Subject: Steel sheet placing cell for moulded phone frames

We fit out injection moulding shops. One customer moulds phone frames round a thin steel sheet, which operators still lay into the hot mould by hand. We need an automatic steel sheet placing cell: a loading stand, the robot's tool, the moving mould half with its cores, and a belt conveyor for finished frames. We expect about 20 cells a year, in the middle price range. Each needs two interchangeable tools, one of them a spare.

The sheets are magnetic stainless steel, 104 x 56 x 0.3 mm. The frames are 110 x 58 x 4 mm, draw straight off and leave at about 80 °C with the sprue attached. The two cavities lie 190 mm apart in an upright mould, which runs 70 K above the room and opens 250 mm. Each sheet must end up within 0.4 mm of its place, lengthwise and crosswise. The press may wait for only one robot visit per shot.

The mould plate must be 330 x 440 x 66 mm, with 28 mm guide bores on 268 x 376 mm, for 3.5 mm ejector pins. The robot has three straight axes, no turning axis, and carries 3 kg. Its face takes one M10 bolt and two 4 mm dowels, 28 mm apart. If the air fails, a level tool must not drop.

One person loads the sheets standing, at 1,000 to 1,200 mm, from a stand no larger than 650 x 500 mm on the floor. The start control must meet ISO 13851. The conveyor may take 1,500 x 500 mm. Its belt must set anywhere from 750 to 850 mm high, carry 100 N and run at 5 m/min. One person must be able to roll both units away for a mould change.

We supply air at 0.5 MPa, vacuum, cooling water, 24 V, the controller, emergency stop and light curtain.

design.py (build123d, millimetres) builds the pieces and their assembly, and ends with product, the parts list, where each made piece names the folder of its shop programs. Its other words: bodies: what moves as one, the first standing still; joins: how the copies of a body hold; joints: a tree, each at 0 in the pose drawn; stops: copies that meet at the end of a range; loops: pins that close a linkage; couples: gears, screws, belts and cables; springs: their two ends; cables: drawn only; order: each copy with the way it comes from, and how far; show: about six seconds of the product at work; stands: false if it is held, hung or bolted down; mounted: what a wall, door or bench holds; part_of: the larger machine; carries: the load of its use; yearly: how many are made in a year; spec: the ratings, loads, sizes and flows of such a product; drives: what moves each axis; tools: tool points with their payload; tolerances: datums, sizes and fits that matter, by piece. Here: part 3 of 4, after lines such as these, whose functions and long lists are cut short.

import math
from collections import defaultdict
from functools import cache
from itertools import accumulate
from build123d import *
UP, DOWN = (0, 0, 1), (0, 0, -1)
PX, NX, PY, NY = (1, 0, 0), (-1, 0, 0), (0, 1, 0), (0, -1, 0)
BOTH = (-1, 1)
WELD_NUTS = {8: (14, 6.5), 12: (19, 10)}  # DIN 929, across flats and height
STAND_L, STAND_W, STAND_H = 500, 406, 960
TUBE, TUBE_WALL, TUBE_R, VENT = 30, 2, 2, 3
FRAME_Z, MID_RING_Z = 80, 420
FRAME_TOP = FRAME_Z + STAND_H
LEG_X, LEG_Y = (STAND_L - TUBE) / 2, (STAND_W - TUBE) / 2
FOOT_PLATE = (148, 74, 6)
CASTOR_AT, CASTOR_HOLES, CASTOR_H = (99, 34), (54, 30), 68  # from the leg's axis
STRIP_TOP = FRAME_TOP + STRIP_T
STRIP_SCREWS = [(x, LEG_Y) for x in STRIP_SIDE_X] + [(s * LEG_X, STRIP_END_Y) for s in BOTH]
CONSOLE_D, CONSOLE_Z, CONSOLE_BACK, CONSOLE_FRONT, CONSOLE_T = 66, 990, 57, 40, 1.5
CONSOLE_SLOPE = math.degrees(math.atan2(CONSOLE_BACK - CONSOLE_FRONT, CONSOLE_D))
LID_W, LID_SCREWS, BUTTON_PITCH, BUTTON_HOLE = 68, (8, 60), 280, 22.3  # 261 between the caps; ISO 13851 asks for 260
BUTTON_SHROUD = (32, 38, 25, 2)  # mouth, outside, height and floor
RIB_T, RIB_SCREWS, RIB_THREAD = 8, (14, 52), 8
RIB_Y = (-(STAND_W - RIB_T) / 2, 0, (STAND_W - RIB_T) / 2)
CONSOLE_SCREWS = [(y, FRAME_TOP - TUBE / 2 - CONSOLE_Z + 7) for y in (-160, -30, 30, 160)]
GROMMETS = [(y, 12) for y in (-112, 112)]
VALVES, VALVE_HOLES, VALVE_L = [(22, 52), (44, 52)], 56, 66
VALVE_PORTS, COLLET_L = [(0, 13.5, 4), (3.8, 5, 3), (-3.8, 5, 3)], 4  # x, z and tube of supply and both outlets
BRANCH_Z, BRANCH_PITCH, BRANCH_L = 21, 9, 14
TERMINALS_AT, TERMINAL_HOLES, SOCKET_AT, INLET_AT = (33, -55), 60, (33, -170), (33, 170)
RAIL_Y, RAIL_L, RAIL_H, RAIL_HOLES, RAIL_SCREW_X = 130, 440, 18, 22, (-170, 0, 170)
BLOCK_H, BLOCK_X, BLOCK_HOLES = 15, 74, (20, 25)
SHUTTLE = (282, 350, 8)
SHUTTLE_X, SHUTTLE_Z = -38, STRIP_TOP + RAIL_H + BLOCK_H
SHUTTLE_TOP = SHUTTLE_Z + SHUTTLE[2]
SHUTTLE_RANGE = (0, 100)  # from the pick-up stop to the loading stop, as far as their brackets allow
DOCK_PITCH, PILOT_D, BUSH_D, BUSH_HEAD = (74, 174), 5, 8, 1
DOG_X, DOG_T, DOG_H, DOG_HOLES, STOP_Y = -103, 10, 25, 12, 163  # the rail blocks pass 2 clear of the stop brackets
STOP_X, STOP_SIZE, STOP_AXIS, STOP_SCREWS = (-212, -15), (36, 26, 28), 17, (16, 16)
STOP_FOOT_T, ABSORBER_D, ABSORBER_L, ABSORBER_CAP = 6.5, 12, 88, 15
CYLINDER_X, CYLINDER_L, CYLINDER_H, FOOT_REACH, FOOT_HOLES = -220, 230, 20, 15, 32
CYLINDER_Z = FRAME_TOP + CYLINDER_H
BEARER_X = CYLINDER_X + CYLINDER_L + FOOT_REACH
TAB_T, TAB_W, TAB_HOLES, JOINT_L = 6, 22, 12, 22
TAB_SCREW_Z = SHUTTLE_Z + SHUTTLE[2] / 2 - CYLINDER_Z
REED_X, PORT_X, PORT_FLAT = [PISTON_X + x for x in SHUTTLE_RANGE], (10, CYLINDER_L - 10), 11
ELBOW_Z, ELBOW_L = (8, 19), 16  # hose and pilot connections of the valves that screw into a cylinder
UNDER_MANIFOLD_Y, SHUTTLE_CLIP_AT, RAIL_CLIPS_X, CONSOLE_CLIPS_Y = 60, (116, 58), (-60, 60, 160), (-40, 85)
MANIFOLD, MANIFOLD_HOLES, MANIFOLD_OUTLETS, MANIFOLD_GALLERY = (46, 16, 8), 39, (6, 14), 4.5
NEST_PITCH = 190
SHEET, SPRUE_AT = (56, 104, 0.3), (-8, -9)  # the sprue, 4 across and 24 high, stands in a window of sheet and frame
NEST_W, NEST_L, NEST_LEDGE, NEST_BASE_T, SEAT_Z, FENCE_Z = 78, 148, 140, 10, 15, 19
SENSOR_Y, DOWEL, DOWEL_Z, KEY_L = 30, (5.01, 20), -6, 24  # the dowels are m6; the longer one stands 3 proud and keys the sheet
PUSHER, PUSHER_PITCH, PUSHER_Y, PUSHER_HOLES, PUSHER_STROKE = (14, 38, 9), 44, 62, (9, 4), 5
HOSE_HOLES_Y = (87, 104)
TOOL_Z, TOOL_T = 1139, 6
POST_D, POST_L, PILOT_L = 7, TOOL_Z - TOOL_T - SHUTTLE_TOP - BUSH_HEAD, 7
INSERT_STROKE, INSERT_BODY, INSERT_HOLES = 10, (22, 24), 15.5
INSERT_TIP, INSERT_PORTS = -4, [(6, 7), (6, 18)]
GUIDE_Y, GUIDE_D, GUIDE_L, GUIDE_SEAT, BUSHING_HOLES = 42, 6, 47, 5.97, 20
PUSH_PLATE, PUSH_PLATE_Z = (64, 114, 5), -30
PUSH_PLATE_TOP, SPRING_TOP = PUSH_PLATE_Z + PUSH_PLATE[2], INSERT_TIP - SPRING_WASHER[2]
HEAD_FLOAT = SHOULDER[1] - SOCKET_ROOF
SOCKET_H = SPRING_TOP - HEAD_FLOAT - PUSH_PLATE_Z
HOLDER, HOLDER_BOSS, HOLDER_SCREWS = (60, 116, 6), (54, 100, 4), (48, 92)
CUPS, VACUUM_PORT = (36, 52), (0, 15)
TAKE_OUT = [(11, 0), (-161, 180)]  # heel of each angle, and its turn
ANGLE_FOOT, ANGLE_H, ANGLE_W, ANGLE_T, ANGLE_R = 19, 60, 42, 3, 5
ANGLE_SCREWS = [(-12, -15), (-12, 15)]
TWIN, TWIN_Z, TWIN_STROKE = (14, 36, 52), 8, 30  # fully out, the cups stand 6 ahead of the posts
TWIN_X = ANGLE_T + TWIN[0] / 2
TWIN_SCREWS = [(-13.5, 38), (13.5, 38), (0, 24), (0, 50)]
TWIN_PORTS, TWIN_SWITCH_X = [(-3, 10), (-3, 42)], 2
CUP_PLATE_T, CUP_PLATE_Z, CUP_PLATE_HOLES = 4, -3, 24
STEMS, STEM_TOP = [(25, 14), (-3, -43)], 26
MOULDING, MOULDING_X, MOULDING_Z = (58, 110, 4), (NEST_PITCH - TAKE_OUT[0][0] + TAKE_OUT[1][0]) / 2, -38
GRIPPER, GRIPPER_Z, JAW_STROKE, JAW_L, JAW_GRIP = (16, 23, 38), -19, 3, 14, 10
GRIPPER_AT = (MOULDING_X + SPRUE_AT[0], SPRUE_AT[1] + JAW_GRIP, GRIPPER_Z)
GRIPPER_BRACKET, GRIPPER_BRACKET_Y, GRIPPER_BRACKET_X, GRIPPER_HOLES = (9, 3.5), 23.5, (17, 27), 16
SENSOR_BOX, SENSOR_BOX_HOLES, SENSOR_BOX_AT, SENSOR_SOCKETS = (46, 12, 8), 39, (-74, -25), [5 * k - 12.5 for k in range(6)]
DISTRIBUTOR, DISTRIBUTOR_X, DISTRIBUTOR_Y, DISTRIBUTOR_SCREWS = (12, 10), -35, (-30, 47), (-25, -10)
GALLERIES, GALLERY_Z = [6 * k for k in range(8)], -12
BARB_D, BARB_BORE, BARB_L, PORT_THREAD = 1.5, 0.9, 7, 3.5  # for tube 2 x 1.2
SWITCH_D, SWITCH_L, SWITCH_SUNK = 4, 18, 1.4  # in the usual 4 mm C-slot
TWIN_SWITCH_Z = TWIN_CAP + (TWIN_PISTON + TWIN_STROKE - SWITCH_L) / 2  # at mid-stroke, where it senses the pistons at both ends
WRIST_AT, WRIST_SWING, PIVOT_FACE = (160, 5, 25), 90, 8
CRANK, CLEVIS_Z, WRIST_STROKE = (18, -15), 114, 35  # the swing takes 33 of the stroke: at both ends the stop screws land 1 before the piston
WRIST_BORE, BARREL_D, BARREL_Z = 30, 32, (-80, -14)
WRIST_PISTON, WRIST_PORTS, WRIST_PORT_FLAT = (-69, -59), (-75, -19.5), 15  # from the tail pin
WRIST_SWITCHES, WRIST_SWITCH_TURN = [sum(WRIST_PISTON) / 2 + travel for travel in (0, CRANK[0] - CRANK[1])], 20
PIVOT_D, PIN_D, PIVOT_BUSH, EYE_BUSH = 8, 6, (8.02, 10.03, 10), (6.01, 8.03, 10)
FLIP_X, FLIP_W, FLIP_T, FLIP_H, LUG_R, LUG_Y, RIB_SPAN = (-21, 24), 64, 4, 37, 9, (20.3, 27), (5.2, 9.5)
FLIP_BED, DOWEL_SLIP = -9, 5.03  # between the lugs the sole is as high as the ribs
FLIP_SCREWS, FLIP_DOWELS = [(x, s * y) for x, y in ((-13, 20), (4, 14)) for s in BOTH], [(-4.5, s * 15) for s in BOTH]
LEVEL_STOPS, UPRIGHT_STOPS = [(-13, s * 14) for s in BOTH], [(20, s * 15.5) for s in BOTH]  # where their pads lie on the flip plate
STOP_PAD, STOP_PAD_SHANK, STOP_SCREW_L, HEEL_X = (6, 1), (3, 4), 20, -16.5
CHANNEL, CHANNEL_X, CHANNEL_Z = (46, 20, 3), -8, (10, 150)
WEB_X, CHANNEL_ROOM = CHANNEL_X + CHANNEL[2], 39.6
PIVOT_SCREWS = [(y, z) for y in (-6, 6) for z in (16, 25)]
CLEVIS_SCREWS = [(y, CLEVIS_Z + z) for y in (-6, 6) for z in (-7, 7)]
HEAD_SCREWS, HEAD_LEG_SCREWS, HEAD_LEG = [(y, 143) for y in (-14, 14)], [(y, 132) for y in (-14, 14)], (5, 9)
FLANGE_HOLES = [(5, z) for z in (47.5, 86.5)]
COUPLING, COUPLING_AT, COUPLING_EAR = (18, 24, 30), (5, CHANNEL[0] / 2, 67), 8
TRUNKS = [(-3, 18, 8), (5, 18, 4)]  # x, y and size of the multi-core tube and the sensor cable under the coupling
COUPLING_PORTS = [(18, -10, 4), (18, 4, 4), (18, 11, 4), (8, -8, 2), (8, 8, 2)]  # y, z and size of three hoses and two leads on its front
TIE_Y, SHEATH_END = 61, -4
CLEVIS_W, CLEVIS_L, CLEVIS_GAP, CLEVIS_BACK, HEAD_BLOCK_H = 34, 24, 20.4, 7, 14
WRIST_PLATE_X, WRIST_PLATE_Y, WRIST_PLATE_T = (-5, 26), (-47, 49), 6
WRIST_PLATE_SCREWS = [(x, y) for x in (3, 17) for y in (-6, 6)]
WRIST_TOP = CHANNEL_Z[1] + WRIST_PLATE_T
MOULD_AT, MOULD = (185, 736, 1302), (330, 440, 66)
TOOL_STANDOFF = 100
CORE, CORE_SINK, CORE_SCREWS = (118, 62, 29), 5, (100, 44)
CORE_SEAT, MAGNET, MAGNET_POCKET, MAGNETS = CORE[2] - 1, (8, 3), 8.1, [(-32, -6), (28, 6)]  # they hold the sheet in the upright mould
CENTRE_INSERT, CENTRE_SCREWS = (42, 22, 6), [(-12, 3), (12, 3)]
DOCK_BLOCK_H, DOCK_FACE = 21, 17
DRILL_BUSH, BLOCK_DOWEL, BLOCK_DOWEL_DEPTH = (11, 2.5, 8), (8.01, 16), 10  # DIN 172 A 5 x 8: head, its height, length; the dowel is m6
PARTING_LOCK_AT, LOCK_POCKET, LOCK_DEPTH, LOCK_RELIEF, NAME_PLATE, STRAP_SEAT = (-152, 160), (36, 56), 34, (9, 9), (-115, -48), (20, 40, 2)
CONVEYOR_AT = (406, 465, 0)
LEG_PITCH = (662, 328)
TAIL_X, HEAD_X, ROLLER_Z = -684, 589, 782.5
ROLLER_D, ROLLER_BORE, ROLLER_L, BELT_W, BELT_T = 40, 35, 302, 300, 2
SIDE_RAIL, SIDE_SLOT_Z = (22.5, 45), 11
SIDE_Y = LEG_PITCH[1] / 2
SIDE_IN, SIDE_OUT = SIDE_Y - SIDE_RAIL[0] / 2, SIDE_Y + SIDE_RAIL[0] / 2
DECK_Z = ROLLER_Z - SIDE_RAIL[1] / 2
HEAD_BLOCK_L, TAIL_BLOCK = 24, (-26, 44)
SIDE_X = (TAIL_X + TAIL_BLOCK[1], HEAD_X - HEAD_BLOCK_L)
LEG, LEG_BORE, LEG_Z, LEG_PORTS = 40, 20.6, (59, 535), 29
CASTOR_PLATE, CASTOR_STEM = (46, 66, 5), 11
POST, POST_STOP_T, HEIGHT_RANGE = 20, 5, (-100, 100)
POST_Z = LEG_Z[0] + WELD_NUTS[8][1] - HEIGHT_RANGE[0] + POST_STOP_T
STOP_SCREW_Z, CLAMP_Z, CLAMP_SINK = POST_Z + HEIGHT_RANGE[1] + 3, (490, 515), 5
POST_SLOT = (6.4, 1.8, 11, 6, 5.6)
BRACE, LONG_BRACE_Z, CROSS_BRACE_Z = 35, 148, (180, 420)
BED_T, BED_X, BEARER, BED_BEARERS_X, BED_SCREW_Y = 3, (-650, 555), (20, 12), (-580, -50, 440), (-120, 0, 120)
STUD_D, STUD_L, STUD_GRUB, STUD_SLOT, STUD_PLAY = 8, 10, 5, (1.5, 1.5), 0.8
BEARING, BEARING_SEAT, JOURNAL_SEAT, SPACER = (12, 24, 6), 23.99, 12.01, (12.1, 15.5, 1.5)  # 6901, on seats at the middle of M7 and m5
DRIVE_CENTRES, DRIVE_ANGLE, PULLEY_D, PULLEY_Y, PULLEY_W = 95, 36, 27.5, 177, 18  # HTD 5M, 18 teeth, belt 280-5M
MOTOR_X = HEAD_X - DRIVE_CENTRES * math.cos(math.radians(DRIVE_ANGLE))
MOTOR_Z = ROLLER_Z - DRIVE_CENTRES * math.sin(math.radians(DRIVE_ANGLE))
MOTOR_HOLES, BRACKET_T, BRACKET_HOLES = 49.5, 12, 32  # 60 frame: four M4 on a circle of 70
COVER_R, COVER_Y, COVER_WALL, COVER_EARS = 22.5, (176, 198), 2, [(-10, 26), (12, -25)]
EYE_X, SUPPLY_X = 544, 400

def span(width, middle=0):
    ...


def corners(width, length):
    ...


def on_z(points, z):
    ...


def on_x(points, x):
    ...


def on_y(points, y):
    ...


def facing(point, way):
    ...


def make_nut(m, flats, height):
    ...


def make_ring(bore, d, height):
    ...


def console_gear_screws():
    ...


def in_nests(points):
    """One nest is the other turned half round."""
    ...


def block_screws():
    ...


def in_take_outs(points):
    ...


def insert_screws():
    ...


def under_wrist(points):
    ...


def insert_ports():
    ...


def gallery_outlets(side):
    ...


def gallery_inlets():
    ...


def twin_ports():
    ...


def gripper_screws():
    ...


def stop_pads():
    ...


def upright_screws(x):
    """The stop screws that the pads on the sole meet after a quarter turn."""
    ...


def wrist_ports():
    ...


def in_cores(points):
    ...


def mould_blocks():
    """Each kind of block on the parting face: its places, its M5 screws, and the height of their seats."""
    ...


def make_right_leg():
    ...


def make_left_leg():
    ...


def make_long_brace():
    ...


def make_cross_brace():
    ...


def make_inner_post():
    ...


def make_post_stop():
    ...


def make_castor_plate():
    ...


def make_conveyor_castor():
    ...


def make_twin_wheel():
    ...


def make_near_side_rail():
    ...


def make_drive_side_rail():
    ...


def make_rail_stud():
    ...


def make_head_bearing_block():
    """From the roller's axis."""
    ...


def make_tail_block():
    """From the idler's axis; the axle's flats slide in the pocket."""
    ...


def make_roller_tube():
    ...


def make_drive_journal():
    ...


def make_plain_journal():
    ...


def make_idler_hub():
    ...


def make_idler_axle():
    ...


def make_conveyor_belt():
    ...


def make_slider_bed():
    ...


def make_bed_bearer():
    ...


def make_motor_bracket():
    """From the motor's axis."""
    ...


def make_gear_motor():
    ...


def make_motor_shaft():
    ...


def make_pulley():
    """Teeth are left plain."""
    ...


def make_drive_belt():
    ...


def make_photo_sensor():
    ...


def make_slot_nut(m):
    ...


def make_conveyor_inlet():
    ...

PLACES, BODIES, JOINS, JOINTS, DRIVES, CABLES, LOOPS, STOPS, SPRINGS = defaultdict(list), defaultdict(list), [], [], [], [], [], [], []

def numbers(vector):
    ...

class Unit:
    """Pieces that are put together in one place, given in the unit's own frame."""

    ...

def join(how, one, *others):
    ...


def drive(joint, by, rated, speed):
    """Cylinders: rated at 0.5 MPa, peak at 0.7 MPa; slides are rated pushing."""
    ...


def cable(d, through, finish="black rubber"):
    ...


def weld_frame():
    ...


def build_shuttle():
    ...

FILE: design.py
def build_console():
    console = Unit("console", Pos(STAND_L / 2, 0, CONSOLE_Z))
    t = CONSOLE_T
    console.one("Console tray")
    console.put("Console end", [Pos(0, y) for y in RIB_Y if y], UP, 70)
    console.one("Console rib", travel=70)
    console.screw("Button", 3, 8, [(x, y, 0) for x in RIB_SCREWS for y in RIB_Y], DOWN)
    console.put("Grommet", [facing(p, PX) for p in on_x(GROMMETS, 0)], NX)
    console.one("Console socket", Pos(*SOCKET_AT), DOWN)
    console.one("Air inlet", Pos(*INLET_AT), DOWN)
    console.push("Panel nut", on_z([SOCKET_AT, INLET_AT], t))
    join("press", "Air inlet-1", console.one("Branch elbow", Pos(*INLET_AT)))  # the union's collet grips its stem
    for piece, (x, y) in zip(("Shuttle valve", "Solenoid valve"), VALVES):
        console.one(piece, Pos(x, y, t), UP, 70)
    console.one("Terminal strip", Pos(*TERMINALS_AT, t), UP, 70)
    console.screw("Button", 3, 8, on_z(console_gear_screws(), 0), DOWN)
    return console


def build_lid():
    lid = Unit("console lid", Pos(STAND_L / 2, 0, CONSOLE_Z + CONSOLE_BACK) * Rot(0, CONSOLE_SLOPE, 0))
    lid.one("Console lid")
    for y in span(BUTTON_PITCH):
        lid.one("Button shroud", Pos(LID_W / 2, y, CONSOLE_T))
        place = Pos(LID_W / 2, y, CONSOLE_T + BUTTON_SHROUD[3])
        lid.step([lid.copy("Start button", place), lid.copy("Button cap", place)], travel=60)
        lid.push("Button nut", [(LID_W / 2, y, 0)], DOWN)
    return lid


def build_shuttle_drive():
    unit = Unit("shuttle drive", Pos(0, 0, CYLINDER_Z))
    lying, tab = Rot(0, 90, 0), SHUTTLE_X + SHUTTLE[0] / 2
    ends = ((CYLINDER_X, -1), (CYLINDER_X + CYLINDER_L, 1))
    pair = unit.step([unit.copy("Shuttle cylinder", Pos(CYLINDER_X, 0) * lying), unit.copy("Shuttle rod", Pos(tab - JOINT_L + 8, 0) * lying, "shuttle")])
    drive("shuttle", pair, 157, 200)
    for x in REED_X[::-1]:
        join("clamp", pair[0], unit.one("Reed switch", Pos(CYLINDER_X + x, 0) * lying, NX, x + 40))
    for x, s in ends:
        unit.one("Cylinder foot", Pos(x, 0) * Rot(0, 0, 90 - 90 * s), (s, 0, 0), 120)
        unit.one("Neck nut", Pos(x + 3 * s, 0) * Rot(0, 90 * s, 0) * Rot(0, 0, 90), (s, 0, 0), 120)
    unit.put("Speed controller", [Pos(CYLINDER_X + x, 0, -PORT_FLAT) * Rot(0, 180, 0) for x in PORT_X], DOWN)
    unit.push("Joint nut", [(tab - JOINT_L - 4, 0, 0)], PX, body="shuttle")
    unit.one("Floating joint", Pos(tab, 0) * lying, PX, body="shuttle")
    return unit


def build_stand():
    stand = Unit("stand")
    stand.take(weld_frame())
    feet = [(x, y, FRAME_TOP) for x in (-LEG_X, BEARER_X) for y in span(FOOT_HOLES)]
    strip_screws = [(x, s * y) for s in BOTH for x, y in STRIP_SCREWS]
    console_screws = [(STAND_L / 2, y, CONSOLE_Z + z) for y, z in CONSOLE_SCREWS]
    on_top = on_z(strip_screws, FRAME_TOP) + feet
    for (x, y, _), nut in zip(on_top, stand.push("Rivet nut", on_top)):
        join("crimp", {-LEG_X: "Far rail-1", LEG_X: "Console rail-1", BEARER_X: "Middle rail-1"}.get(x, f"Top rail-{1 + (y > 0)}"), nut)
    join("crimp", "Console rail-1", *stand.push("Rivet nut", console_screws, PX))
    for number, y in enumerate(span(2 * LEG_Y), 1):
        join("glue", f"Top rail-{number}", *stand.put("Cable clip", [Pos(x, y, FRAME_TOP - TUBE) for x in RAIL_CLIPS_X], DOWN))
    join("glue", "Console rail-1", *stand.put("Cable clip", [Pos(LEG_X, y, FRAME_TOP - TUBE) * Rot(0, 0, 90) for y in CONSOLE_CLIPS_Y], DOWN))
    under = FRAME_Z - FOOT_PLATE[2]
    for i, j in corners(2, 2):
        foot = Unit(f"foot {len(PLACES['Levelling foot']) + 1}", Pos(i * LEG_X, j * LEG_Y))
        foot.one("Levelling foot")
        foot.one("Foot nut", Pos(0, 0, under - 6))
        stand.take(foot, DOWN)
        x, y = i * (LEG_X - CASTOR_AT[0]), j * (LEG_Y - CASTOR_AT[1])
        castor = Pos(x, y, under) * Rot(0, 0, 90 + 90 * j)
        stand.step([stand.copy("Stand castor", castor), stand.copy("Stand wheel", castor * facing((18, 0, 25 - CASTOR_H), PY))], DOWN)
        stand.screw("Button", 5, 8, [(x + u, y + v, under - 3) for u, v in corners(*CASTOR_HOLES)], DOWN)
    stand.one("Front strip", Pos(0, 0, FRAME_TOP))
    stand.one("Rear strip", Pos(0, 0, FRAME_TOP))
    stand.screw("Countersunk", 5, 16, on_z(strip_screws, STRIP_TOP))
    stand.put("Guide rail", [Pos(0, s * RAIL_Y, STRIP_TOP) for s in BOTH])
    stand.screw("Button", 4, 10, [(x, y, STRIP_TOP + 4) for x in RAIL_SCREW_X for s in BOTH for y in span(RAIL_HOLES, s * RAIL_Y)])
    for x in span(2 * BLOCK_X, SHUTTLE_X):
        stand.put("Rail block", [Pos(x, s * RAIL_Y, STRIP_TOP + RAIL_H) for s in BOTH], PX, 380, "shuttle")
    for x, s, stroke in zip(STOP_X, BOTH, SHUTTLE_RANGE):
        stand.one("Stop bracket", Pos(x, STOP_Y, STRIP_TOP) * Rot(0, 0, 90 - 90 * s))
        stand.screw("Cap", 4, 12, [(x + s * STOP_SCREWS[0], y, STRIP_TOP + STOP_FOOT_T) for y in span(STOP_SCREWS[1], STOP_Y)])
        tip = (SHUTTLE_X + DOG_X + stroke + s * DOG_T / 2, STOP_Y, STRIP_TOP + STOP_AXIS)
        stand.one("Shock absorber", facing(tip, (-s, 0, 0)), (s, 0, 0), ABSORBER_L)
        stand.one("Absorber nut", Pos(x, *tip[1:]) * Rot(0, -90 * s, 0), (-s, 0, 0), 70)
    stand.take(build_shuttle_drive())
    stand.screw("Cap", 5, 12, [(x, y, z + 3) for x, y, z in feet])
    stand.take(build_shuttle())
    stand.screw("Cap", 5, 12, [(SHUTTLE_X + x, y, SHUTTLE_TOP - 5) for x, y in block_screws()], body="shuttle")
    tab = SHUTTLE_X + SHUTTLE[0] / 2
    stand.one("Drive tab", Pos(tab, 0, CYLINDER_Z), PX, body="shuttle")
    stand.screw("Cap", 4, 16, [(tab + TAB_T, y, CYLINDER_Z + TAB_SCREW_Z) for y in span(TAB_HOLES)], PX, "shuttle")
    stand.push("Joint nut", [(tab + TAB_T, 0, CYLINDER_Z)], PX, body="shuttle")
    stand.joint("shuttle", "slide", (SHUTTLE_X, RAIL_Y, STRIP_TOP + RAIL_H), PX, SHUTTLE_RANGE, after={"host lift": 100})
    stand.take(build_console(), PX)
    stand.screw("Button", 5, 8, [(x + CONSOLE_T, y, z) for x, y, z in console_screws], PX)
    lid = build_lid()
    stand.take(lid, lid.way(UP))
    stand.screw("Button", 3, 8, [lid.point((x, y, CONSOLE_T)) for x in LID_SCREWS for y in RIB_Y], lid.way(UP))
    sheets = [Pos(SHUTTLE_X, 0, SHUTTLE_TOP + SEAT_Z) * Rot(0, 0, turn) * Pos(NEST_PITCH / 2, 0) for turn in (180, 0)]
    for number, sheet in enumerate(stand.put("Steel sheet", sheets, body="shuttle"), 1):
        join("rests", f"Nest block-{number}", sheet)
    return stand

def build_wrist(number, tool):
    """The bracket hangs on the host's arm; its cylinder swings the flip plate through a crank and holds it on stop screws at both ends."""
    arm, barrel, rod = f"arm {number}", f"wrist cylinder {number}", f"wrist rod {number}"
    wrist = Unit(f"wrist bracket {number}", tool.at * Pos(*WRIST_AT), arm)
    tail, crank = (CRANK[0], 0, CLEVIS_Z), (CRANK[0], 0, CRANK[1])
    pivot = wrist.one("Pivot block")
    for s in BOTH:
        join("press", pivot, *wrist.push("Pivot bush", [(0, s * (CHANNEL_ROOM / 2 - 10), 0)], (0, s, 0)))
    level = wrist.screw("Set", 4, STOP_SCREW_L, on_z(LEVEL_STOPS, FLIP_BED + STOP_PAD[1] + STOP_SCREW_L))
    upright = wrist.screw("Set", 4, STOP_SCREW_L, upright_screws(WRIST_AT[2] - FLIP_T - STOP_PAD[1] - STOP_SCREW_L), NX)
    wrist.put("Stop nut", [Pos(*p) * Rot(0, 0, 90) for p in on_z(LEVEL_STOPS, CHANNEL_Z[0])])
    wrist.put("Stop nut", [Pos(*p) * Rot(0, 90, 0) for p in upright_screws(PIVOT_FACE)], PX)
    wrist.one("Wrist channel")
    wrist.screw("Button", 4, 8, on_x(PIVOT_SCREWS, CHANNEL_X), NX)
    wrist.one("Cylinder clevis", Pos(0, 0, CLEVIS_Z), PX)
    wrist.screw("Button", 4, 10, on_x(CLEVIS_SCREWS, CHANNEL_X), NX)
    wrist.one("Head block")
    wrist.screw("Button", 4, 10, on_x(HEAD_SCREWS, CHANNEL_X), NX)
    wrist.screw("Button", 4, 8, on_x(HEAD_LEG_SCREWS, CHANNEL_X), NX)
    wrist.one("Wrist plate", Pos(0, 0, CHANNEL_Z[1]))
    wrist.screw("Cap", 4, 12, on_z(WRIST_PLATE_SCREWS, WRIST_TOP - 4))
    wrist.one("Tool coupling", Pos(*COUPLING_AT), PY)
    wrist.screw("Cap", 3, 12, on_y(FLANGE_HOLES, COUPLING_AT[1] + COUPLING_EAR), PY)
    ram = Unit(barrel, wrist.at, barrel)
    pair = ram.step([ram.copy("Wrist cylinder", Pos(*tail)), ram.copy("Wrist rod", Pos(*crank), rod)])
    for z in WRIST_SWITCHES[::-1]:
        join("clamp", pair[0], ram.one("Wrist switch", Pos(*tail) * Pos(0, 0, z) * Rot(0, 0, -WRIST_SWITCH_TURN), DOWN, 110))
    for piece, port in zip(("Speed controller", "Check valve"), wrist_ports()):
        ram.one(piece, Pos(*tail) * Pos(*port) * Rot(0, 90, 0), PX)
    join("press", ram.one("Rod eye", Pos(*crank), DOWN, body=rod), *ram.push("Eye bush", [(CRANK[0], -EYE_BUSH[2] / 2, CRANK[1])], PY, body=rod))
    wrist.take(ram, PX)
    wrist.push("Clevis pin", [(CRANK[0], CLEVIS_W / 2, CLEVIS_Z)], PY, 45)
    wrist.one("Pin clip", Pos(CRANK[0], -CLEVIS_W / 2 - 0.22, CLEVIS_Z) * Rot(90, 0, 180), PX, 15)
    flip = Unit(f"flip plate {number}", wrist.at, tool.body)
    plate, pads = flip.one("Flip plate"), flip.push("Stop pad", stop_pads())
    join("press", plate, *pads)
    wrist.take(flip, DOWN)
    wrist.push("Pivot pin", [(0, -LUG_Y[1], 0)], NY, 65, tool.body)
    wrist.one("Pivot clip", Pos(0, LUG_Y[1] + 0.22, 0) * Rot(-90, 0, 180), PX, 20, tool.body)
    wrist.push("Crank pin", [(CRANK[0], -RIB_SPAN[1], CRANK[1])], NY, 30, tool.body)
    wrist.one("Pin clip", Pos(CRANK[0], RIB_SPAN[1] + 0.22, CRANK[1]) * Rot(-90, 0, 180), PX, 15, tool.body)
    wrist.joint(f"wrist {number}", "hinge", (0, 0, 0), NY, (0, WRIST_SWING), moves=tool.body, after={HOST_AXES[number][0]: 400})
    wrist.joint(barrel, "hinge", tail, PY, (-4, 2))
    wrist.joint(rod, "slide", (CRANK[0], 0, 40), UP, (-1, WRIST_STROKE - 1), on=barrel)
    LOOPS.append({"between": [rod, tool.body], "at": wrist.point(crank), "axis": wrist.way(PY)})
    STOPS.extend({"joint": f"wrist {number}", "at": angle, "between": [pad, screw]} for angle, pad, screw in zip((0, WRIST_SWING), pads[::2], (level[0], upright[0])))
    # The least of the swing: 314 N pull on a lever of 14.4 holds it upright, against 1.5 N m from the heads; 353 N push on 18 holds it level with 6.4 N m
    drive(f"wrist {number}", pair, 4.5, 180)
    return wrist


def add_insert_head(tool, label, turn, undocked):
    """The rod drives a washer and the spring under it; the shoulder screw lifts the head back."""
    rod, carrier = f"insert {label}", f"head {label}"
    head = Unit(rod, tool.at * Rot(0, 0, turn) * Pos(-NEST_PITCH / 2, 0), tool.body)
    head.steps = tool.steps
    guides, holder_z = [(0, s * GUIDE_Y) for s in BOTH], PUSH_PLATE_Z - HOLDER[2]
    pair = head.step([head.copy("Insert cylinder", Location()), head.copy("Insert rod", Location(), rod)])
    head.screw("Cap", 3, 25, on_z(insert_screws(), INSERT_BODY[1] - 4.5))
    head.push("Hose barb", insert_ports(), PX, 8)
    join("clamp", pair[0], *head.push("Cylinder switch", [(INSERT_BODY[0] / 2 - SWITCH_SUNK, 0, INSERT_BODY[1] - SWITCH_L)]))
    head.push("Ball bushing", on_z(guides, 0))
    head.screw("Cap", 3, 10, on_z(corners(BUSHING_HOLES, 2 * GUIDE_Y), 5))
    slide = Unit(carrier, head.at, carrier)
    plate = slide.one("Push plate", Pos(0, 0, PUSH_PLATE_Z))
    join("press", plate, slide.one("Rod socket", Pos(0, 0, PUSH_PLATE_Z), DOWN), *slide.push("Guide shaft", on_z(guides, PUSH_PLATE_Z)))
    slide.one("Vacuum elbow", Pos(*VACUUM_PORT, PUSH_PLATE_TOP))
    spring = slide.one("Head spring", Pos(0, 0, PUSH_PLATE_TOP))
    slide.one("Spring washer", Pos(0, 0, SPRING_TOP), body=rod)
    head.take(slide, DOWN)
    head.one("Shoulder screw", facing((0, 0, SPRING_TOP), DOWN), DOWN, body=rod)
    head.one("Sheet holder", Pos(0, 0, holder_z), DOWN, body=carrier)
    head.screw("Cap", 3, 10, on_z(corners(*HOLDER_SCREWS), PUSH_PLATE_TOP), UP, carrier)
    head.put("Sheet cup", [Pos(u, v, holder_z + 2.5) for u, v in corners(*CUPS)], DOWN, body=carrier)
    head.joint(rod, "slide", (0, 0, 0), DOWN, (0, INSERT_STROKE), after=undocked)
    head.joint(f"float {label}", "slide", (0, 0, PUSH_PLATE_Z + SOCKET_H), UP, (0, HEAD_FLOAT), on=rod, moves=carrier, after={**undocked, rod: INSERT_STROKE})
    SPRINGS.append({"copy": spring, "from": [carrier, head.point((0, 0, PUSH_PLATE_TOP))], "to": [rod, head.point((0, 0, SPRING_TOP))]})
    drive(rod, pair, 56, 100)


def build_gripper(take_out, label):
    unit = Unit(f"gripper {label}", take_out.at, take_out.name)
    place = Plane(GRIPPER_AT, x_dir=DOWN, z_dir=PY).location
    unit.one("Gripper bracket")
    parts = [unit.copy("Sprue gripper", place)]
    for side, s in zip(("outer", "inner"), (1, -1)):
        name = f"{side} jaw {label}"
        parts.append(unit.copy("Gripper jaw", place * Rot(0, 0, 90 + 90 * s), name))
        unit.joint(name, "slide", (place * Pos(0, 0, 3.5)).position, (-s, 0, 0), (0, JAW_STROKE))
        drive(name, [parts[0], parts[-1]], 7, 40)
    unit.step(parts, DOWN)
    unit.screw("Countersunk", 3, 8, gripper_screws())
    unit.one("Hose barb", place * Pos(0, 0, GRIPPER[2]), PY)
    join("clamp", parts[0], unit.one("Cylinder switch", place * Pos(0, GRIPPER[1] / 2 - SWITCH_SUNK, GRIPPER[2] - SWITCH_L), PY))
    return unit


def add_take_out(tool, label, heel, turn, undocked):
    name = f"take-out {label}"
    unit = Unit(name, tool.at * Pos(heel, 0) * Rot(0, 0, turn), tool.body)
    twin = Pos(TWIN_X, 0, TWIN_Z)
    unit.one("Take-out angle")
    pair = unit.step([unit.copy("Take-out cylinder", twin), unit.copy("Take-out rods", twin, name)], PX)
    unit.screw("Button", 3, 8, on_x(TWIN_SCREWS, 0), NX)
    unit.push("Hose barb", [(twin * Pos(*p)).position for p in twin_ports()], NY)
    join("clamp", pair[0], unit.one("Cylinder switch", twin * Pos(TWIN_SWITCH_X, TWIN[1] / 2 - SWITCH_SUNK, TWIN_SWITCH_Z)))
    unit.one("Cup plate", Pos(0, 0, CUP_PLATE_Z), DOWN, body=name)
    unit.screw("Button", 3, 8, [(TWIN_X, y, CUP_PLATE_Z) for y in span(CUP_PLATE_HOLES)], DOWN, name)
    for stem in on_z(STEMS, CUP_PLATE_Z):
        unit.step([unit.copy("Cup stem", Pos(*stem), name), unit.copy("Take-out cup", Pos(*stem), name)], DOWN)
    unit.push("Stem nut", on_z(STEMS, CUP_PLATE_Z + CUP_PLATE_T), body=name)
    unit.joint(name, "slide", (TWIN_X, 8, TWIN_Z), DOWN, (0, TWIN_STROKE), after=undocked)
    drive(name, pair, 28, 100)
    tool.take(unit)
    unit.steps = tool.steps
    unit.screw("Button", 3, 8, on_z(ANGLE_SCREWS, ANGLE_T))
    unit.take(build_gripper(unit, label), DOWN)
    unit.screw("Cap", 3, 10, [(x, GRIPPER_BRACKET_Y, CUP_PLATE_Z + CUP_PLATE_T) for x in GRIPPER_BRACKET_X], UP, name)
    unit.one("Phone frame", Pos(MOULDING_X, 0, MOULDING_Z), DOWN, body=name)


DOCKING = TOOL_STANDOFF - TOOL_T - POST_L - DOCK_FACE
HOLDER_FACE = PUSH_PLATE_Z - HOLDER[2]
SHEET_PICK = TOOL_Z + HOLDER_FACE - (SHUTTLE_TOP + SEAT_Z + SHEET[2])  # the push that lays a holder on its sheet in the nest
SHEET_HOME = TOOL_STANDOFF - DOCKING + HOLDER_FACE - (CORE_SEAT - CORE_SINK + SHEET[2])  # the push that seats the sheet in the core
PICK_STEP = NEST_PITCH / 2 - TAKE_OUT[0][0] - MOULDING_X  # the rise that brings the cups before the cores
PICK_REACH = TOOL_STANDOFF + MOULDING_Z - TWIN_STROKE - (CORE_SEAT - CORE_SINK)  # the approach that lays them on the frames
HOST_AXES = {1: ("host lift", "frame", (0, 900)), 2: ("host reach", "arm 1", (-DOCKING, 600 - DOCKING))}


def build_tool(number, at):
    tool = Unit(f"tool {number}", at, f"tool {number}")
    x, y, z = WRIST_AT
    axis, carrier, stroke = HOST_AXES[number]
    tool.joint(axis, "slide", (x + sum(WRIST_PLATE_X) / 2, y - 32, z + WRIST_TOP), UP, stroke, on=carrier, moves=f"arm {number}", hosted=True)
    undocked = {axis: 100}
    wrist = build_wrist(number, tool)
    plate = tool.one("Tool plate")
    join("press", plate, *tool.push("Dowel", on_z(under_wrist(FLIP_DOWELS), -TOOL_T)))
    for piece, (u, v) in zip(("Rest post", "Rest post", "Docking post", "Diamond post"), corners(*DOCK_PITCH)):
        tool.one(piece, Pos(u, v, -TOOL_T - POST_L), DOWN)
    tool.push("Post nut", on_z(corners(*DOCK_PITCH), 0))
    air = Unit(f"air distributor {number}", at, tool.body)
    air.one("Air distributor")
    for ports, way in ((gallery_inlets(), UP), (gallery_outlets(-1), NX), (gallery_outlets(1), PX)):
        air.push("Hose barb", ports, way)
    tool.take(air, DOWN)
    tool.screw("Countersunk", 3, 12, [(DISTRIBUTOR_X, v, 0) for v in DISTRIBUTOR_SCREWS])
    for side, turn in zip("ab", (0, 180)):
        add_insert_head(tool, f"{number}{side}", turn, undocked)
    for side, (heel, turn) in zip("ab", TAKE_OUT):
        add_take_out(tool, f"{number}{side}", heel, turn, undocked)
    tool.one("Sensor box", Pos(*SENSOR_BOX_AT))
    tool.screw("Cap", 3, 12, [(u, SENSOR_BOX_AT[1], SENSOR_BOX[2]) for u in span(SENSOR_BOX_HOLES, SENSOR_BOX_AT[0])])
    join("tie", plate, *tool.put("Cable tie", [Pos(0, s * TIE_Y) for s in BOTH], in_place="tied"))
    tool.take(wrist)
    tool.screw("Cap", 4, 16, on_z(under_wrist(FLIP_SCREWS), -TOOL_T), DOWN)
    return tool


def build_mould():
    mould = Unit("mould half", MOULD_PLACE)
    docks = corners(*DOCK_PITCH[::-1])
    join("press", mould.one("Mould plate"), *mould.push("Block dowel", on_z(docks, 1 - BLOCK_DOWEL_DEPTH)))
    mould.one("Centre insert", Pos(0, 0, -CORE_SINK))
    mould.screw("Countersunk", 3, 12, on_z(CENTRE_SCREWS, CENTRE_INSERT[2] - CORE_SINK))
    for turn in (0, 180):
        place = Rot(0, 0, turn) * Pos(0, NEST_PITCH / 2, -CORE_SINK)
        join("glue", mould.one("Core", place), *mould.put("Magnet", [place * Pos(x, y, CORE_SEAT - MAGNET[1]) for x, y in MAGNETS]))
    mould.push("Cap screw M6x40", on_z(in_cores(corners(*CORE_SCREWS)), 30 - MOULD[2]), DOWN, 80)
    for piece, (places, screws, seat) in mould_blocks().items():
        mould.put(piece, places)
        mould.screw("Cap", 5, seat + 8, [(place * Pos(x, y, seat)).position for place in places for x, y in screws])
    for number, place in enumerate(mould_blocks()["Docking block"][0], 1):
        join("press", f"Docking block-{number}", mould.one("Mould bush", place * Pos(0, 0, DOCK_FACE)))
    mould.one("Parting lock", Pos(*PARTING_LOCK_AT))
    mould.screw("Cap", 5, 16, on_z([PARTING_LOCK_AT], 8))
    return mould


def build_trestle():
    trestle = Unit("trestle", Pos(*CONVEYOR_AT))
    reach = LEG / 2 - 6.5
    for j in BOTH:
        trestle.one("Long brace", facing((LEG / 2 - LEG_PITCH[0] / 2, j * SIDE_Y, LONG_BRACE_Z), PX))
    for x in span(LEG_PITCH[0]):
        trestle.put("Cross brace", [facing((x, LEG / 2 - SIDE_Y, z), PY) for z in CROSS_BRACE_Z])
    for i, j in corners(2, 2):
        x, y = i * LEG_PITCH[0] / 2, j * SIDE_Y
        trestle.one("Right leg" if i == j else "Left leg", Pos(x, y, LEG_Z[0]) * Rot(0, 0, 90 + 90 * j), (i, 0, 0), 60)
        trestle.push("Button screw M5x20", [(x - i * reach, y, LONG_BRACE_Z)], (i, 0, 0), 60)
        trestle.push("Button screw M5x20", [(x, y - j * reach, z) for z in CROSS_BRACE_Z], (0, j, 0), 60)
        sole = LEG_Z[0] - CASTOR_PLATE[2]
        shoe = Unit(f"castor plate {len(PLACES['Castor plate']) + 1}", trestle.at * Pos(x, y, sole))
        join("weld", shoe.one("Castor plate"), shoe.one("Weld nut M8", Pos(0, 0, CASTOR_PLATE[2])))
        trestle.take(shoe, DOWN)
        trestle.screw("Countersunk", 5, 16, [(x + u, y + v, sole) for u, v in corners(LEG_PORTS, LEG_PORTS)], DOWN)
        castor = Pos(x, y, sole) * Rot(0, 0, 180)
        trestle.step([trestle.copy("Conveyor castor", castor), trestle.copy("Twin wheel", castor * facing((18, 0, 22.5 - sole), PY))], DOWN)
        post = Unit(f"post {len(PLACES['Inner post']) + 1}", trestle.at * Pos(x, y, POST_Z), "deck")
        post.one("Inner post")
        post.one("Post stop", Pos(0, 0, -POST_STOP_T), DOWN)
        post.screw("Countersunk", 5, 16, [(0, 0, -POST_STOP_T)], DOWN)
        trestle.take(post, UP, 400)
        for z in CLAMP_Z:
            trestle.one("Clamp nut", Plane((x, y + j * (POST / 2 - POST_SLOT[1]), z), x_dir=UP, z_dir=(0, j, 0)).location, UP, 300)
        trestle.screw("Cap", 5, 10, [(x, y + j * (LEG / 2 - CLAMP_SINK), z) for z in (STOP_SCREW_Z, *CLAMP_Z)], (0, j, 0))  # the lowest runs clear in the slot and ends the travel
    return trestle


def build_head_roller():
    roller = Unit("head roller", Pos(*CONVEYOR_AT) * Pos(HEAD_X, 0, ROLLER_Z) * Rot(-90, 0, 0), "head roller")
    tube = roller.one("Roller tube")
    join("glue", tube, roller.one("Drive journal", Pos(0, 0, ROLLER_L / 2)), *roller.push("Plain journal", [(0, 0, -ROLLER_L / 2)], DOWN))
    for s in BOTH:
        place = facing((0, 0, s * (SIDE_IN + 0.8)), (0, 0, s))
        inner, _ = roller.step([roller.copy("Bearing inner ring", place), roller.copy("Bearing outer ring", place, "deck")], (0, 0, s), 50)
        join("press", "Drive journal-1" if s > 0 else "Plain journal-1", inner)
        roller.one("Head bearing block", Pos(0, 0, s * SIDE_Y) * Rot(90 * s, 0, 0), (0, 0, s), 50, "deck")
    return roller


def build_tail_roller():
    roller = Unit("tail roller", Pos(*CONVEYOR_AT) * Pos(TAIL_X, 0, ROLLER_Z) * Rot(-90, 0, 0), "deck")
    tube = roller.one("Roller tube", body="tail roller")
    roller.one("Idler axle", travel=360)
    for s in BOTH:
        way = (0, 0, s)
        hub, = roller.push("Idler hub", [(0, 0, s * ROLLER_L / 2)], way, 50, "tail roller")
        place = facing((0, 0, s * (ROLLER_L / 2 - BEARING[2])), way)
        _, outer = roller.step([roller.copy("Bearing inner ring", place), roller.copy("Bearing outer ring", place, "tail roller")], way)
        join("glue", tube, hub)
        join("press", hub, outer)
        roller.push("Axle spacer", [(0, 0, s * ROLLER_L / 2)], way)
        roller.one("Tail block", Pos(0, 0, s * SIDE_Y) * Rot(90 * s, 0, 0), way)
        roller.screw("Cap", 5, 30, [(TAIL_BLOCK[0] + 5, 0, s * SIDE_Y)], NX)
    return roller


def build_deck():
    deck = Unit("deck", Pos(*CONVEYOR_AT), "deck")
    top, bearer_z = ROLLER_Z + SIDE_RAIL[1] / 2, ROLLER_Z + SIDE_SLOT_Z
    deck.put("Bed bearer", [Pos(x, 0, bearer_z) for x in BED_BEARERS_X])
    for s, rail in zip(BOTH, ("Near side rail", "Drive side rail")):
        deck.one(rail, Pos(0, s * SIDE_Y, ROLLER_Z), (0, s, 0))
        deck.push("Cap screw M5x25", [(x, s * (SIDE_OUT - 7), bearer_z) for x in BED_BEARERS_X], (0, s, 0), 40)
    deck.one("Slider bed", Pos(0, 0, bearer_z + BEARER[1] / 2))
    deck.screw("Countersunk", 3, 12, [(x, y, ROLLER_Z + ROLLER_D / 2) for x in BED_BEARERS_X for y in BED_SCREW_Y])
    deck.one("Slot nut", Pos(EYE_X, SIDE_Y, top - 1.8), PX)
    deck.one("Photo sensor", Pos(EYE_X, SIDE_Y, top))
    deck.screw("Cap", 3, 10, [(EYE_X, SIDE_Y, top + 5)])
    for x, s, roller in zip(SIDE_X, BOTH, (build_tail_roller, build_head_roller)):
        deck.push("Rail stud", [(x, y, ROLLER_Z + z) for y, z in corners(2 * SIDE_Y, 2 * SIDE_SLOT_Z)], (s, 0, 0))
        deck.take(roller(), (s, 0, 0))
        for j in BOTH:
            deck.screw("Set", 4, 6, [(x + s * STUD_GRUB, j * (SIDE_Y + (STUD_D - 0.1) / 2 + 6), z) for z in span(2 * SIDE_SLOT_Z, ROLLER_Z)], (0, j, 0))
    deck.one("Conveyor belt", Pos(HEAD_X, 0, ROLLER_Z), in_place="wound")  # finger-spliced round the rollers
    deck.one("Motor bracket", Pos(MOTOR_X, SIDE_Y, MOTOR_Z), DOWN)
    deck.one("Conveyor inlet", Pos(SUPPLY_X, SIDE_Y, DECK_Z), DOWN)
    deck.push("Cap screw M5x50", [(x, SIDE_Y, top - 7) for x in (*span(BRACKET_HOLES, MOTOR_X), SUPPLY_X)], UP, 65)
    lying, flange = Rot(-90, 0, 0), SIDE_Y - BRACKET_T / 2
    motor = Pos(MOTOR_X, flange, MOTOR_Z) * lying
    deck.step([deck.copy("Gear motor", motor), deck.copy("Motor shaft", motor, "belt motor")], NY)
    deck.screw("Cap", 4, 50, [(MOTOR_X + x, flange - 40, MOTOR_Z + z) for x, z in corners(MOTOR_HOLES, MOTOR_HOLES)], NY)
    for x, z, body in ((MOTOR_X, MOTOR_Z, "belt motor"), (HEAD_X, ROLLER_Z, "head roller")):
        deck.one("Pulley", Pos(x, PULLEY_Y, z) * lying, PY, body=body)
        deck.screw("Set", 4, 6, [(x + 11, PULLEY_Y + 3, z)], PX, body)
        deck.joint(body, "hinge", (x, SIDE_IN, z), PY)
    deck.joint("tail roller", "hinge", (TAIL_X, 0, ROLLER_Z), PY)
    deck.one("Drive belt", Pos(HEAD_X, PULLEY_Y + 12, ROLLER_Z) * Rot(0, -DRIVE_ANGLE, 0), PY, in_place="wound")  # it is endless, and slides on with both pulleys
    deck.one("Drive cover", Pos(MOTOR_X, SIDE_Y + BRACKET_T / 2, MOTOR_Z), PY)
    deck.screw("Cap", 3, 16, [(MOTOR_X + x, COVER_Y[0] + 4, MOTOR_Z + z) for x, z in COVER_EARS], PY)
    return deck


def build_conveyor():
    conveyor = build_trestle()
    # Two screws and slot nuts draw each post against its leg, 1.5 kN each: 600 N of grip a leg for 75 N of load; one pair is named
    conveyor.joint("belt height", "slide", (-LEG_PITCH[0] / 2, -SIDE_Y, LEG_Z[1]), UP, HEIGHT_RANGE, moves="deck", holds_by=["Clamp nut-1", "Inner post-1"])
    conveyor.take(build_deck())
    conveyor.push("Cap screw M5x50", on_z(corners(*LEG_PITCH), ROLLER_Z + SIDE_RAIL[1] / 2 - 7), UP, 65, "deck")
    DRIVES.append({"joint": "belt motor", "by": ["Gear motor-1", "Motor shaft-1"], "rated": 3.5, "peak": 5, "speed": 290})
    return conveyor


TOOL_PLACES = {1: Pos(SHUTTLE_X, 0, TOOL_Z), 2: Plane(origin=(MOULD_AT[0] - TOOL_STANDOFF, *MOULD_AT[1:]), x_dir=UP, z_dir=NX).location}
MOULD_PLACE = Plane(origin=MOULD_AT, x_dir=NY, z_dir=NX).location
CELL = Unit("cell")
CELL.take(build_conveyor())
CELL.take(build_stand(), NY)
CELL.take(build_mould())
CELL.take(build_tool(1, TOOL_PLACES[1]))
CELL.take(build_tool(2, TOOL_PLACES[2]), NX)


# ======== Wires and hoses

HOSE, WIRE = "clear plastic", "grey rubber"


def run(unit, points, radius, body=None):
    """A line of straights with round bends, fast to one body."""
    points = [Vector(p) for p in points]
    ways = [(b - a).normalized() for a, b in zip(points, points[1:])]
    through = [(points[0], ways[0])]
    for corner, before, after in zip(points[1:], ways, ways[1:]):
        reach = radius * math.tan(math.radians(before.get_angle(after)) / 2)
        through += [(corner - before * reach, before), (corner + after * reach, after)]
    through.append((points[-1], ways[-1]))
    return unit.path(*[b for a, b in zip([None] + through, through) if not a or (b[0] - a[0]).length > 0.5], body=body)


def pipe_tool(number, at):
    """Each gallery of the distributor sends one hose to each half of the tool, under the plate and up through its windows."""
    tool = Unit("", at, f"tool {number}")
    heads = {side: Unit("", at * Rot(0, 0, turn) * Pos(-NEST_PITCH / 2, 0), f"head {number}{side}") for side, turn in zip("ab", (0, 180))}
    slides = {side: Unit("", at * Pos(heel, 0) * Rot(0, 0, turn), f"take-out {number}{side}") for side, (heel, turn) in zip("ab", TAKE_OUT)}
    z, tail, loop = GALLERY_Z, GRIPPER_AT[1] + GRIPPER[2], GRIPPER_Z - TWIN_STROKE / 3

    def hose(gallery, side, x, *points, end=()):
        """From a gallery's barb straight to x, and on from there."""
        y = GALLERIES[gallery]
        cable(2, [*run(tool, [(DISTRIBUTOR_X + side * (DISTRIBUTOR[0] / 2 + BARB_L), y, z), (x, y, z), *points], 6.2), *end], HOSE)

    def stem(side, k):
        return slides[side].path(((*STEMS[k], CUP_PLATE_Z + STEM_TOP + 12), DOWN), ((*STEMS[k], CUP_PLATE_Z + STEM_TOP), DOWN))

    def gripper(side, x=GRIPPER_AT[0], y=tail + BARB_L):
        return slides[side].path(((x, y + 12, GRIPPER_Z), NY), ((x, y, GRIPPER_Z), NY))

    def elbow(side):
        return heads[side].path(((VACUUM_PORT[0] + BARB_L, VACUUM_PORT[1], PUSH_PLATE_TOP + 3), NX))

    (twin_a, twin_b), (low, high) = in_take_outs([(TWIN_X + TWIN_PORTS[0][0], -TWIN[1] / 2 - BARB_L)]), (TWIN_Z + h for _, h in TWIN_PORTS)
    tip, (port_y, back), (_, push) = NEST_PITCH / 2 - INSERT_BODY[0] / 2 - BARB_L, *INSERT_PORTS
    hose(0, 1, -15, (-15, -43, z), (-15, -43, 30), end=stem("a", 1))
    hose(1, 1, -12, (-12, -35, z), (-12, -35, high), (twin_a[0], -35, high), (*twin_a, high))
    hose(2, 1, -9, (-9, -35, z), (-9, -35, low), (twin_a[0], -35, low), (*twin_a, low))
    hose(3, 1, -3, (-3, 32, z), (-10, 46, loop), (-10, 58, loop), end=gripper("a"))
    hose(4, 1, -6, (-6, 45.5, z), (52, 45.5, z), (52, -port_y, z), (52, -port_y, back), (tip, -port_y, back))
    hose(5, 1, -9, (-9, 48.5, z), (55, 48.5, z), (55, 8, z), (55, 8, push), (55, -port_y, push), (tip, -port_y, push))
    hose(6, 1, -12, (-12, 51.5, z), (58, 51.5, z), (58, 15, z), end=elbow("b"))
    hose(7, 1, -15, (-15, 54.5, z), (36, 54.5, z), (36, 54.5, 20), end=stem("a", 0))
    hose(0, -1, -55, (-55, -18, z), (-122, -18, z), (-122, -18, 12), (-158, -38, 12), (-186, -38, 12), (-186, -38, 30), end=stem("b", 0))
    hose(1, -1, -58, (-58, -15, z), (-128, -15, z), (-128, -15, high), (-128, 35, high), (twin_b[0], 35, high), (*twin_b, high))
    hose(2, -1, -61, (-61, -12, z), (-125, -12, z), (-125, -12, low), (-125, 35, low), (twin_b[0], 35, low), (*twin_b, low))
    hose(3, -1, -64, (-64, -9, z), (-140, -9, z), (-140, -32, z), (-140, -46, loop), (-140, -58, loop), end=gripper("b"))
    hose(4, -1, -54.5, (-54.5, GALLERIES[4], back), (-54.5, port_y, back), (-tip, port_y, back))
    hose(5, -1, -54.5, (-54.5, GALLERIES[5], push), (-54.5, port_y, push), (-tip, port_y, push))
    hose(6, -1, -55, (-55, 26, -18), end=elbow("a"))
    hose(7, -1, -55, (-55, 54.5, z), (-132, 54.5, z), (-132, 54.5, 20), end=stem("b", 1))
    for k, (x, y, inlet) in enumerate(gallery_inlets()):  # the cores of the multi-core tube
        turn, height = 2 * math.pi * k / len(GALLERIES), 23 - 2 * k
        core = (TIE_Y + 2.7 * math.sin(turn), TRUNKS[0][2] / 2 + 2.7 * math.cos(turn))
        cable(2, run(tool, [(SHEATH_END, *core), (SHEATH_END - 6, *core), (x, TIE_Y, height), (x, y, height), (x, y, inlet + BARB_L)], 6.2), HOSE)

    def lead(socket, *points, start=()):
        x, y = SENSOR_BOX_AT[0] + SENSOR_SOCKETS[socket], SENSOR_BOX_AT[1]
        back = [[body, point, numbers(-Vector(way))] for body, point, way in start[::-1]]
        cable(2, back + run(tool, [*points, (x, y, points[-1][2]), (x, y, SENSOR_BOX[2] - 1.5)], 6.2), WIRE)

    top, slot, gripper_slot = TWIN_Z + TWIN[2], NEST_PITCH / 2 - INSERT_BODY[0] / 2 + SWITCH_SUNK, GRIPPER_AT[0] - GRIPPER[1] / 2 + SWITCH_SUNK
    for socket, (x, y), (behind, _) in zip((5, 0), in_take_outs([(TWIN_X + TWIN_SWITCH_X, TWIN[1] / 2 - SWITCH_SUNK)]), in_take_outs([(-5, 0)])):
        lead(socket, (x, y, TWIN_Z + TWIN_SWITCH_Z + SWITCH_L), (x, y, top + 7), (behind, y, top + 7), (behind, y, 28))
    lead(2, (-slot, 0, INSERT_BODY[1]), (-slot, 0, 32))
    lead(4, (slot, 0, INSERT_BODY[1]), (slot, 0, 32), (slot, SENSOR_BOX_AT[1], 32))
    lead(3, (-20, 58, loop), (-20, 51, loop), (-48, 51, loop), (-48, 51, 36), start=gripper("a", gripper_slot, tail))
    lead(1, (-133, -57, loop), (-133, -50, loop), (-133, -50, 4), (-133, -58, 18), (-81.5, -58, 18), start=gripper("b", gripper_slot, tail))


def pipe_wrist(number, at):
    tool = Unit("", at, f"tool {number}")
    coupling = Unit("", at * Pos(*WRIST_AT) * Pos(*COUPLING_AT), f"arm {number}")
    barrel = Unit("", at * Pos(*WRIST_AT) * Pos(CRANK[0], 0, CLEVIS_Z), f"wrist cylinder {number}")
    front, bottom, hang = COUPLING[0] / 2, -COUPLING[2] / 2, 14 - COUPLING_AT[2]  # tube and cable bend beside the pivot, so the swing asks no length
    elbows = [(ELBOW_Z[0], WRIST_PORTS[0]), (ELBOW_Z[1], WRIST_PORTS[1]), (ELBOW_Z[0], WRIST_PORTS[1])]
    for (y, z, d), (out, port) in zip(COUPLING_PORTS, elbows):  # rod side, pilot and cap side
        cable(d, coupling.path(((front, y, z), PX)) + barrel.path(((WRIST_PORT_FLAT + out, ELBOW_L, port), NY)), HOSE)
    switches = Unit("", barrel.at * Rot(0, 0, -WRIST_SWITCH_TURN), barrel.body)
    for (y, z, d), height in zip(COUPLING_PORTS[3:], WRIST_SWITCHES):
        cable(d, coupling.path(((front, y, z), PX)) + switches.path(((0, BARREL_D / 2 + 5, height + math.copysign(8, -z)), NY)), WIRE)
    (x, y, d), (u, v, thin) = TRUNKS
    cable(d, coupling.path(((x, y, bottom), DOWN), ((x, y, hang), DOWN)) + run(tool, [(120, TIE_Y, d / 2), (SHEATH_END, TIE_Y, d / 2)], 0), HOSE)
    box_x, box_y = SENSOR_BOX_AT[0] + SENSOR_BOX[0] / 2, SENSOR_BOX_AT[1]
    cable(thin, coupling.path(((u, v, bottom), DOWN), ((u, v, hang), DOWN))
          + run(tool, [(120, TIE_Y + 8, 2), (104, TIE_Y + 8, 2), (64, TIE_Y + 14, 12.5), (64, -20, 12.5), (64, -TIE_Y, 4), (-28, -TIE_Y, 4), (-28, box_y, 4), (box_x, box_y, 4)], 12.5), WIRE)

def wire_stand():
    stand, shuttle = Unit(""), Unit("", Pos(SHUTTLE_X, 0, SHUTTLE_TOP), "shuttle")
    back, floor, duct = STAND_L / 2, CONSOLE_Z + CONSOLE_T, FRAME_TOP - TUBE - 4
    strip_x, strip_y, gate_z = back + TERMINALS_AT[0], TERMINALS_AT[1], CONSOLE_Z + GROMMETS[0][1]
    lid = Unit("", Pos(back, 0, CONSOLE_Z + CONSOLE_BACK) * Rot(0, CONSOLE_SLOPE, 0))

    def valve_outlet(valve, outlet, height, y, z):
        x, face = back + VALVES[valve][0] + outlet, VALVES[valve][1] + VALVE_L / 2
        return [(x, face, floor + height), (x, face + 2 * COLLET_L, floor + height), (x, y, z)]

    cable(5, run(stand, [(strip_x, SOCKET_AT[1], floor + 8.5), (strip_x, SOCKET_AT[1], floor + 26), (strip_x + 18, -135, floor + 20),
                         (strip_x + 14, -112, floor + 8), (strip_x + 6, strip_y - 35, floor + 5)], 15), WIRE)
    for s in BOTH:  # start buttons, four cores each
        x, y, z = lid.point((LID_W / 2, s * (BUTTON_PITCH / 2 - 9), -18))
        cable(3, run(stand, [(x, y, z), (x, strip_y + s * 18, z + 1), (strip_x, strip_y + s * 18, floor + 16)], 9), WIRE)
    for k, (x, y) in enumerate(VALVES):  # valve coils and air
        cable(2.5, run(stand, [(back + x, y - 33, floor + 20), (strip_x + 6 * k - 3, 0, floor + 15), (strip_x + 6 * k - 3, strip_y + 26, floor + 14)], 8), WIRE)
        branch = (strip_x + span(BRANCH_PITCH)[k], INLET_AT[1] - BRANCH_L, CONSOLE_Z + BRANCH_Z)
        cable(4, stand.path((branch, NY), ((back + x, 122, floor + VALVE_PORTS[0][1]), NY), ((back + x, y + VALVE_L / 2, floor + VALVE_PORTS[0][1]), NY)), HOSE)
    for k, port in enumerate(PORT_X):  # shuttle cylinder
        x, y, z, lane, port_z = CYLINDER_X + port, GROMMETS[1][0] + 1.7 - 3.4 * k, gate_z - 1, LEG_Y + 2 - 4 * k, CYLINDER_Z - PORT_FLAT - 8
        outlet, height, _ = VALVE_PORTS[1 + k]
        cable(3, run(stand, [*valve_outlet(0, outlet, height, y, z), (200 - 4 * k, y, z), (200 - 4 * k, lane, duct),
                             (x, lane, duct), (x, 140, duct), (x, 40, port_z), (x, 16, port_z)], 10), HOSE)
    for k, reed in enumerate(REED_X):  # reed switches
        x, y, z, lane = CYLINDER_X + reed - 22, GROMMETS[0][0] + 3 * k - 1.5, gate_z - 1.5, 3 * k - 1.5 - LEG_Y
        cable(2.5, run(stand, [(x + 11, 14, CYLINDER_Z), (x, 14, CYLINDER_Z), (x, 14, duct), (x, lane, duct), (200 - 3 * k, lane, duct), (200 - 3 * k, y, z),
                               (strip_x - 4 - 3 * k, y, z), (strip_x - 4 - 3 * k, strip_y - 35, floor + 5)], 8), WIRE)
    under, (clip_x, clip_y) = -SHUTTLE[2] - MANIFOLD[2] / 2, SHUTTLE_CLIP_AT

    def hanging_loop(on_shuttle, y, on_stand):
        """From the shuttle's clip to one on the console rail, with slack for the whole stroke."""
        x, end_y, _ = on_stand[0]
        return (run(shuttle, [*on_shuttle, (clip_x + 16, y, under), (clip_x + 16, y, -50)], 9) + stand.path(((190, (y + end_y) / 2, duct - 60), PX))
                + run(stand, [(x, end_y, duct - 20), *on_stand], 9))

    for k, (x, sensor_y) in enumerate(in_nests([(0, SENSOR_Y)])[::-1]):  # sheet sensors; the first one's lead crosses the cylinder in the plate's window
        y, z, lane, rail_x = GROMMETS[0][0] + 3 * k - 1.5, gate_z + 1.5, clip_y - 3.3 + 3 * k, LEG_X - 1.5 + 3 * k
        way = [(x - 20, lane, -26)] if k else [(-20, sensor_y, -26), (-20, sensor_y, -4), (-20, -sensor_y, -4), (-20, -sensor_y, -26), (-20, lane, -26), (75, lane, -26)]
        cable(2.5, hanging_loop([(x, sensor_y, SEAT_Z - 20.5), (x, sensor_y, -26), *way, (100, lane, under)], lane,
                                [(rail_x, 10, duct), (rail_x, -70, duct), (rail_x, y, z), (strip_x + 2 - 3 * k, y, z), (strip_x + 2 - 3 * k, strip_y - 35, floor + 8)]), WIRE)
    lane, y, z, gallery, inner = clip_y + 3, GROMMETS[1][0], gate_z + 2, UNDER_MANIFOLD_Y + MANIFOLD_GALLERY, UNDER_MANIFOLD_Y - MANIFOLD[1] / 2
    cable(3, hanging_loop([(MANIFOLD[0] / 2, gallery, under), (45, gallery, under), (65, lane, under)], lane,  # locator air
                          [(LEG_X, lane, duct), (LEG_X, y, z), *valve_outlet(1, *VALVE_PORTS[2][:2], y, z)[::-1]]), HOSE)
    cable(3, run(shuttle, [(0, inner, under), (0, 40, under), (0, 22, -6), (0, -22, -6), (0, -40, under), (0, -inner, under)], 10), HOSE)
    for x, y in in_nests(corners(PUSHER_PITCH, 2 * HOSE_HOLES_Y[0])):
        outer = abs(x) > NEST_PITCH / 2
        port, face, z = math.copysign(MANIFOLD_OUTLETS[not outer], x), math.copysign(inner + MANIFOLD[1], y), under - 3 * outer
        cable(2, run(shuttle, [(x, y, NEST_BASE_T), (x, y, z), (port, y, z), (port, face, under)], 7), HOSE)


def wire_conveyor():
    deck = Unit("", Pos(*CONVEYOR_AT), "deck")
    top = ROLLER_Z + SIDE_RAIL[1] / 2
    cable(5, run(deck, [(MOTOR_X - 29, 85, MOTOR_Z), (MOTOR_X - 60, 85, MOTOR_Z), (MOTOR_X - 66, SIDE_Y, DECK_Z - 8), (SUPPLY_X + 20, SIDE_Y, DECK_Z - 8)], 16))
    cable(2.5, run(deck, [(EYE_X - 7, SIDE_Y + 6, top + 2), (EYE_X - 90, SIDE_Y + 6, top + 2), (EYE_X - 120, SIDE_OUT + 2, top + 2), (SUPPLY_X - 40, SIDE_OUT + 2, top + 2),
                          (SUPPLY_X - 40, SIDE_OUT + 2, DECK_Z - 8), (SUPPLY_X - 20, SIDE_Y + 4, DECK_Z - 8)], 8), WIRE)


wire_stand()
wire_conveyor()
for tool_number, tool_place in TOOL_PLACES.items():
    pipe_tool(tool_number, tool_place)
    pipe_wrist(tool_number, tool_place)


def copies(name, piece):
    return [place * piece for place in PLACES[name]]


if __name__ == "__main__":
    assembly = Compound(children=[
        *copies("Long brace", make_long_brace()),  # Long brace
        *copies("Cross brace", make_cross_brace()),  # Cross brace
        *copies("Right leg", make_right_leg()),  # Right leg
        *copies("Castor plate", make_castor_plate()),  # Castor plate
        *copies("Weld nut M8", make_nut(8, *WELD_NUTS[8])),  # Weld nut M8
        *copies("Conveyor castor", make_conveyor_castor()),  # Conveyor castor
        *copies("Twin wheel", make_twin_wheel()),  # Twin wheel
        *copies("Inner post", make_inner_post()),  # Inner post
        *copies("Post stop", make_post_stop()),  # Post stop
        *copies("Left leg", make_left_leg()),  # Left leg
        *copies("Bed bearer", make_bed_bearer()),  # Bed bearer
        *copies("Near side rail", make_near_side_rail()),  # Near side rail
        *copies("Drive side rail", make_drive_side_rail()),  # Drive side rail
        *copies("Slider bed", make_slider_bed()),  # Slider bed
        *copies("Slot nut", make_slot_nut(3)),  # Slot nut
        *copies("Clamp nut", make_slot_nut(5)),  # Clamp nut
        *copies("Photo sensor", make_photo_sensor()),  # Photo sensor
        *copies("Rail stud", make_rail_stud()),  # Rail stud
        *copies("Roller tube", make_roller_tube()),  # Roller tube
        *copies("Idler axle", make_idler_axle()),  # Idler axle
        *copies("Idler hub", make_idler_hub()),  # Idler hub
        *copies("Bearing inner ring", make_ring(BEARING[0], 15.8, BEARING[2])),  # Bearing inner ring
        *copies("Bearing outer ring", make_ring(15.9, *BEARING[1:])),  # Bearing outer ring
        *copies("Axle spacer", make_ring(*SPACER)),  # Axle spacer
        *copies("Tail block", make_tail_block()),  # Tail block
        *copies("Drive journal", make_drive_journal()),  # Drive journal
        *copies("Plain journal", make_plain_journal()),  # Plain journal
        *copies("Head bearing block", make_head_bearing_block()),  # Head bearing block
        *copies("Conveyor belt", make_conveyor_belt()),  # Conveyor belt
        *copies("Motor bracket", make_motor_bracket()),  # Motor bracket
        *copies("Conveyor inlet", make_conveyor_inlet()),  # Conveyor inlet
        *copies("Gear motor", make_gear_motor()),  # Gear motor
        *copies("Motor shaft", make_motor_shaft()),  # Motor shaft
        *copies("Pulley", make_pulley()),  # Pulley
        *copies("Drive belt", make_drive_belt()),  # Drive belt
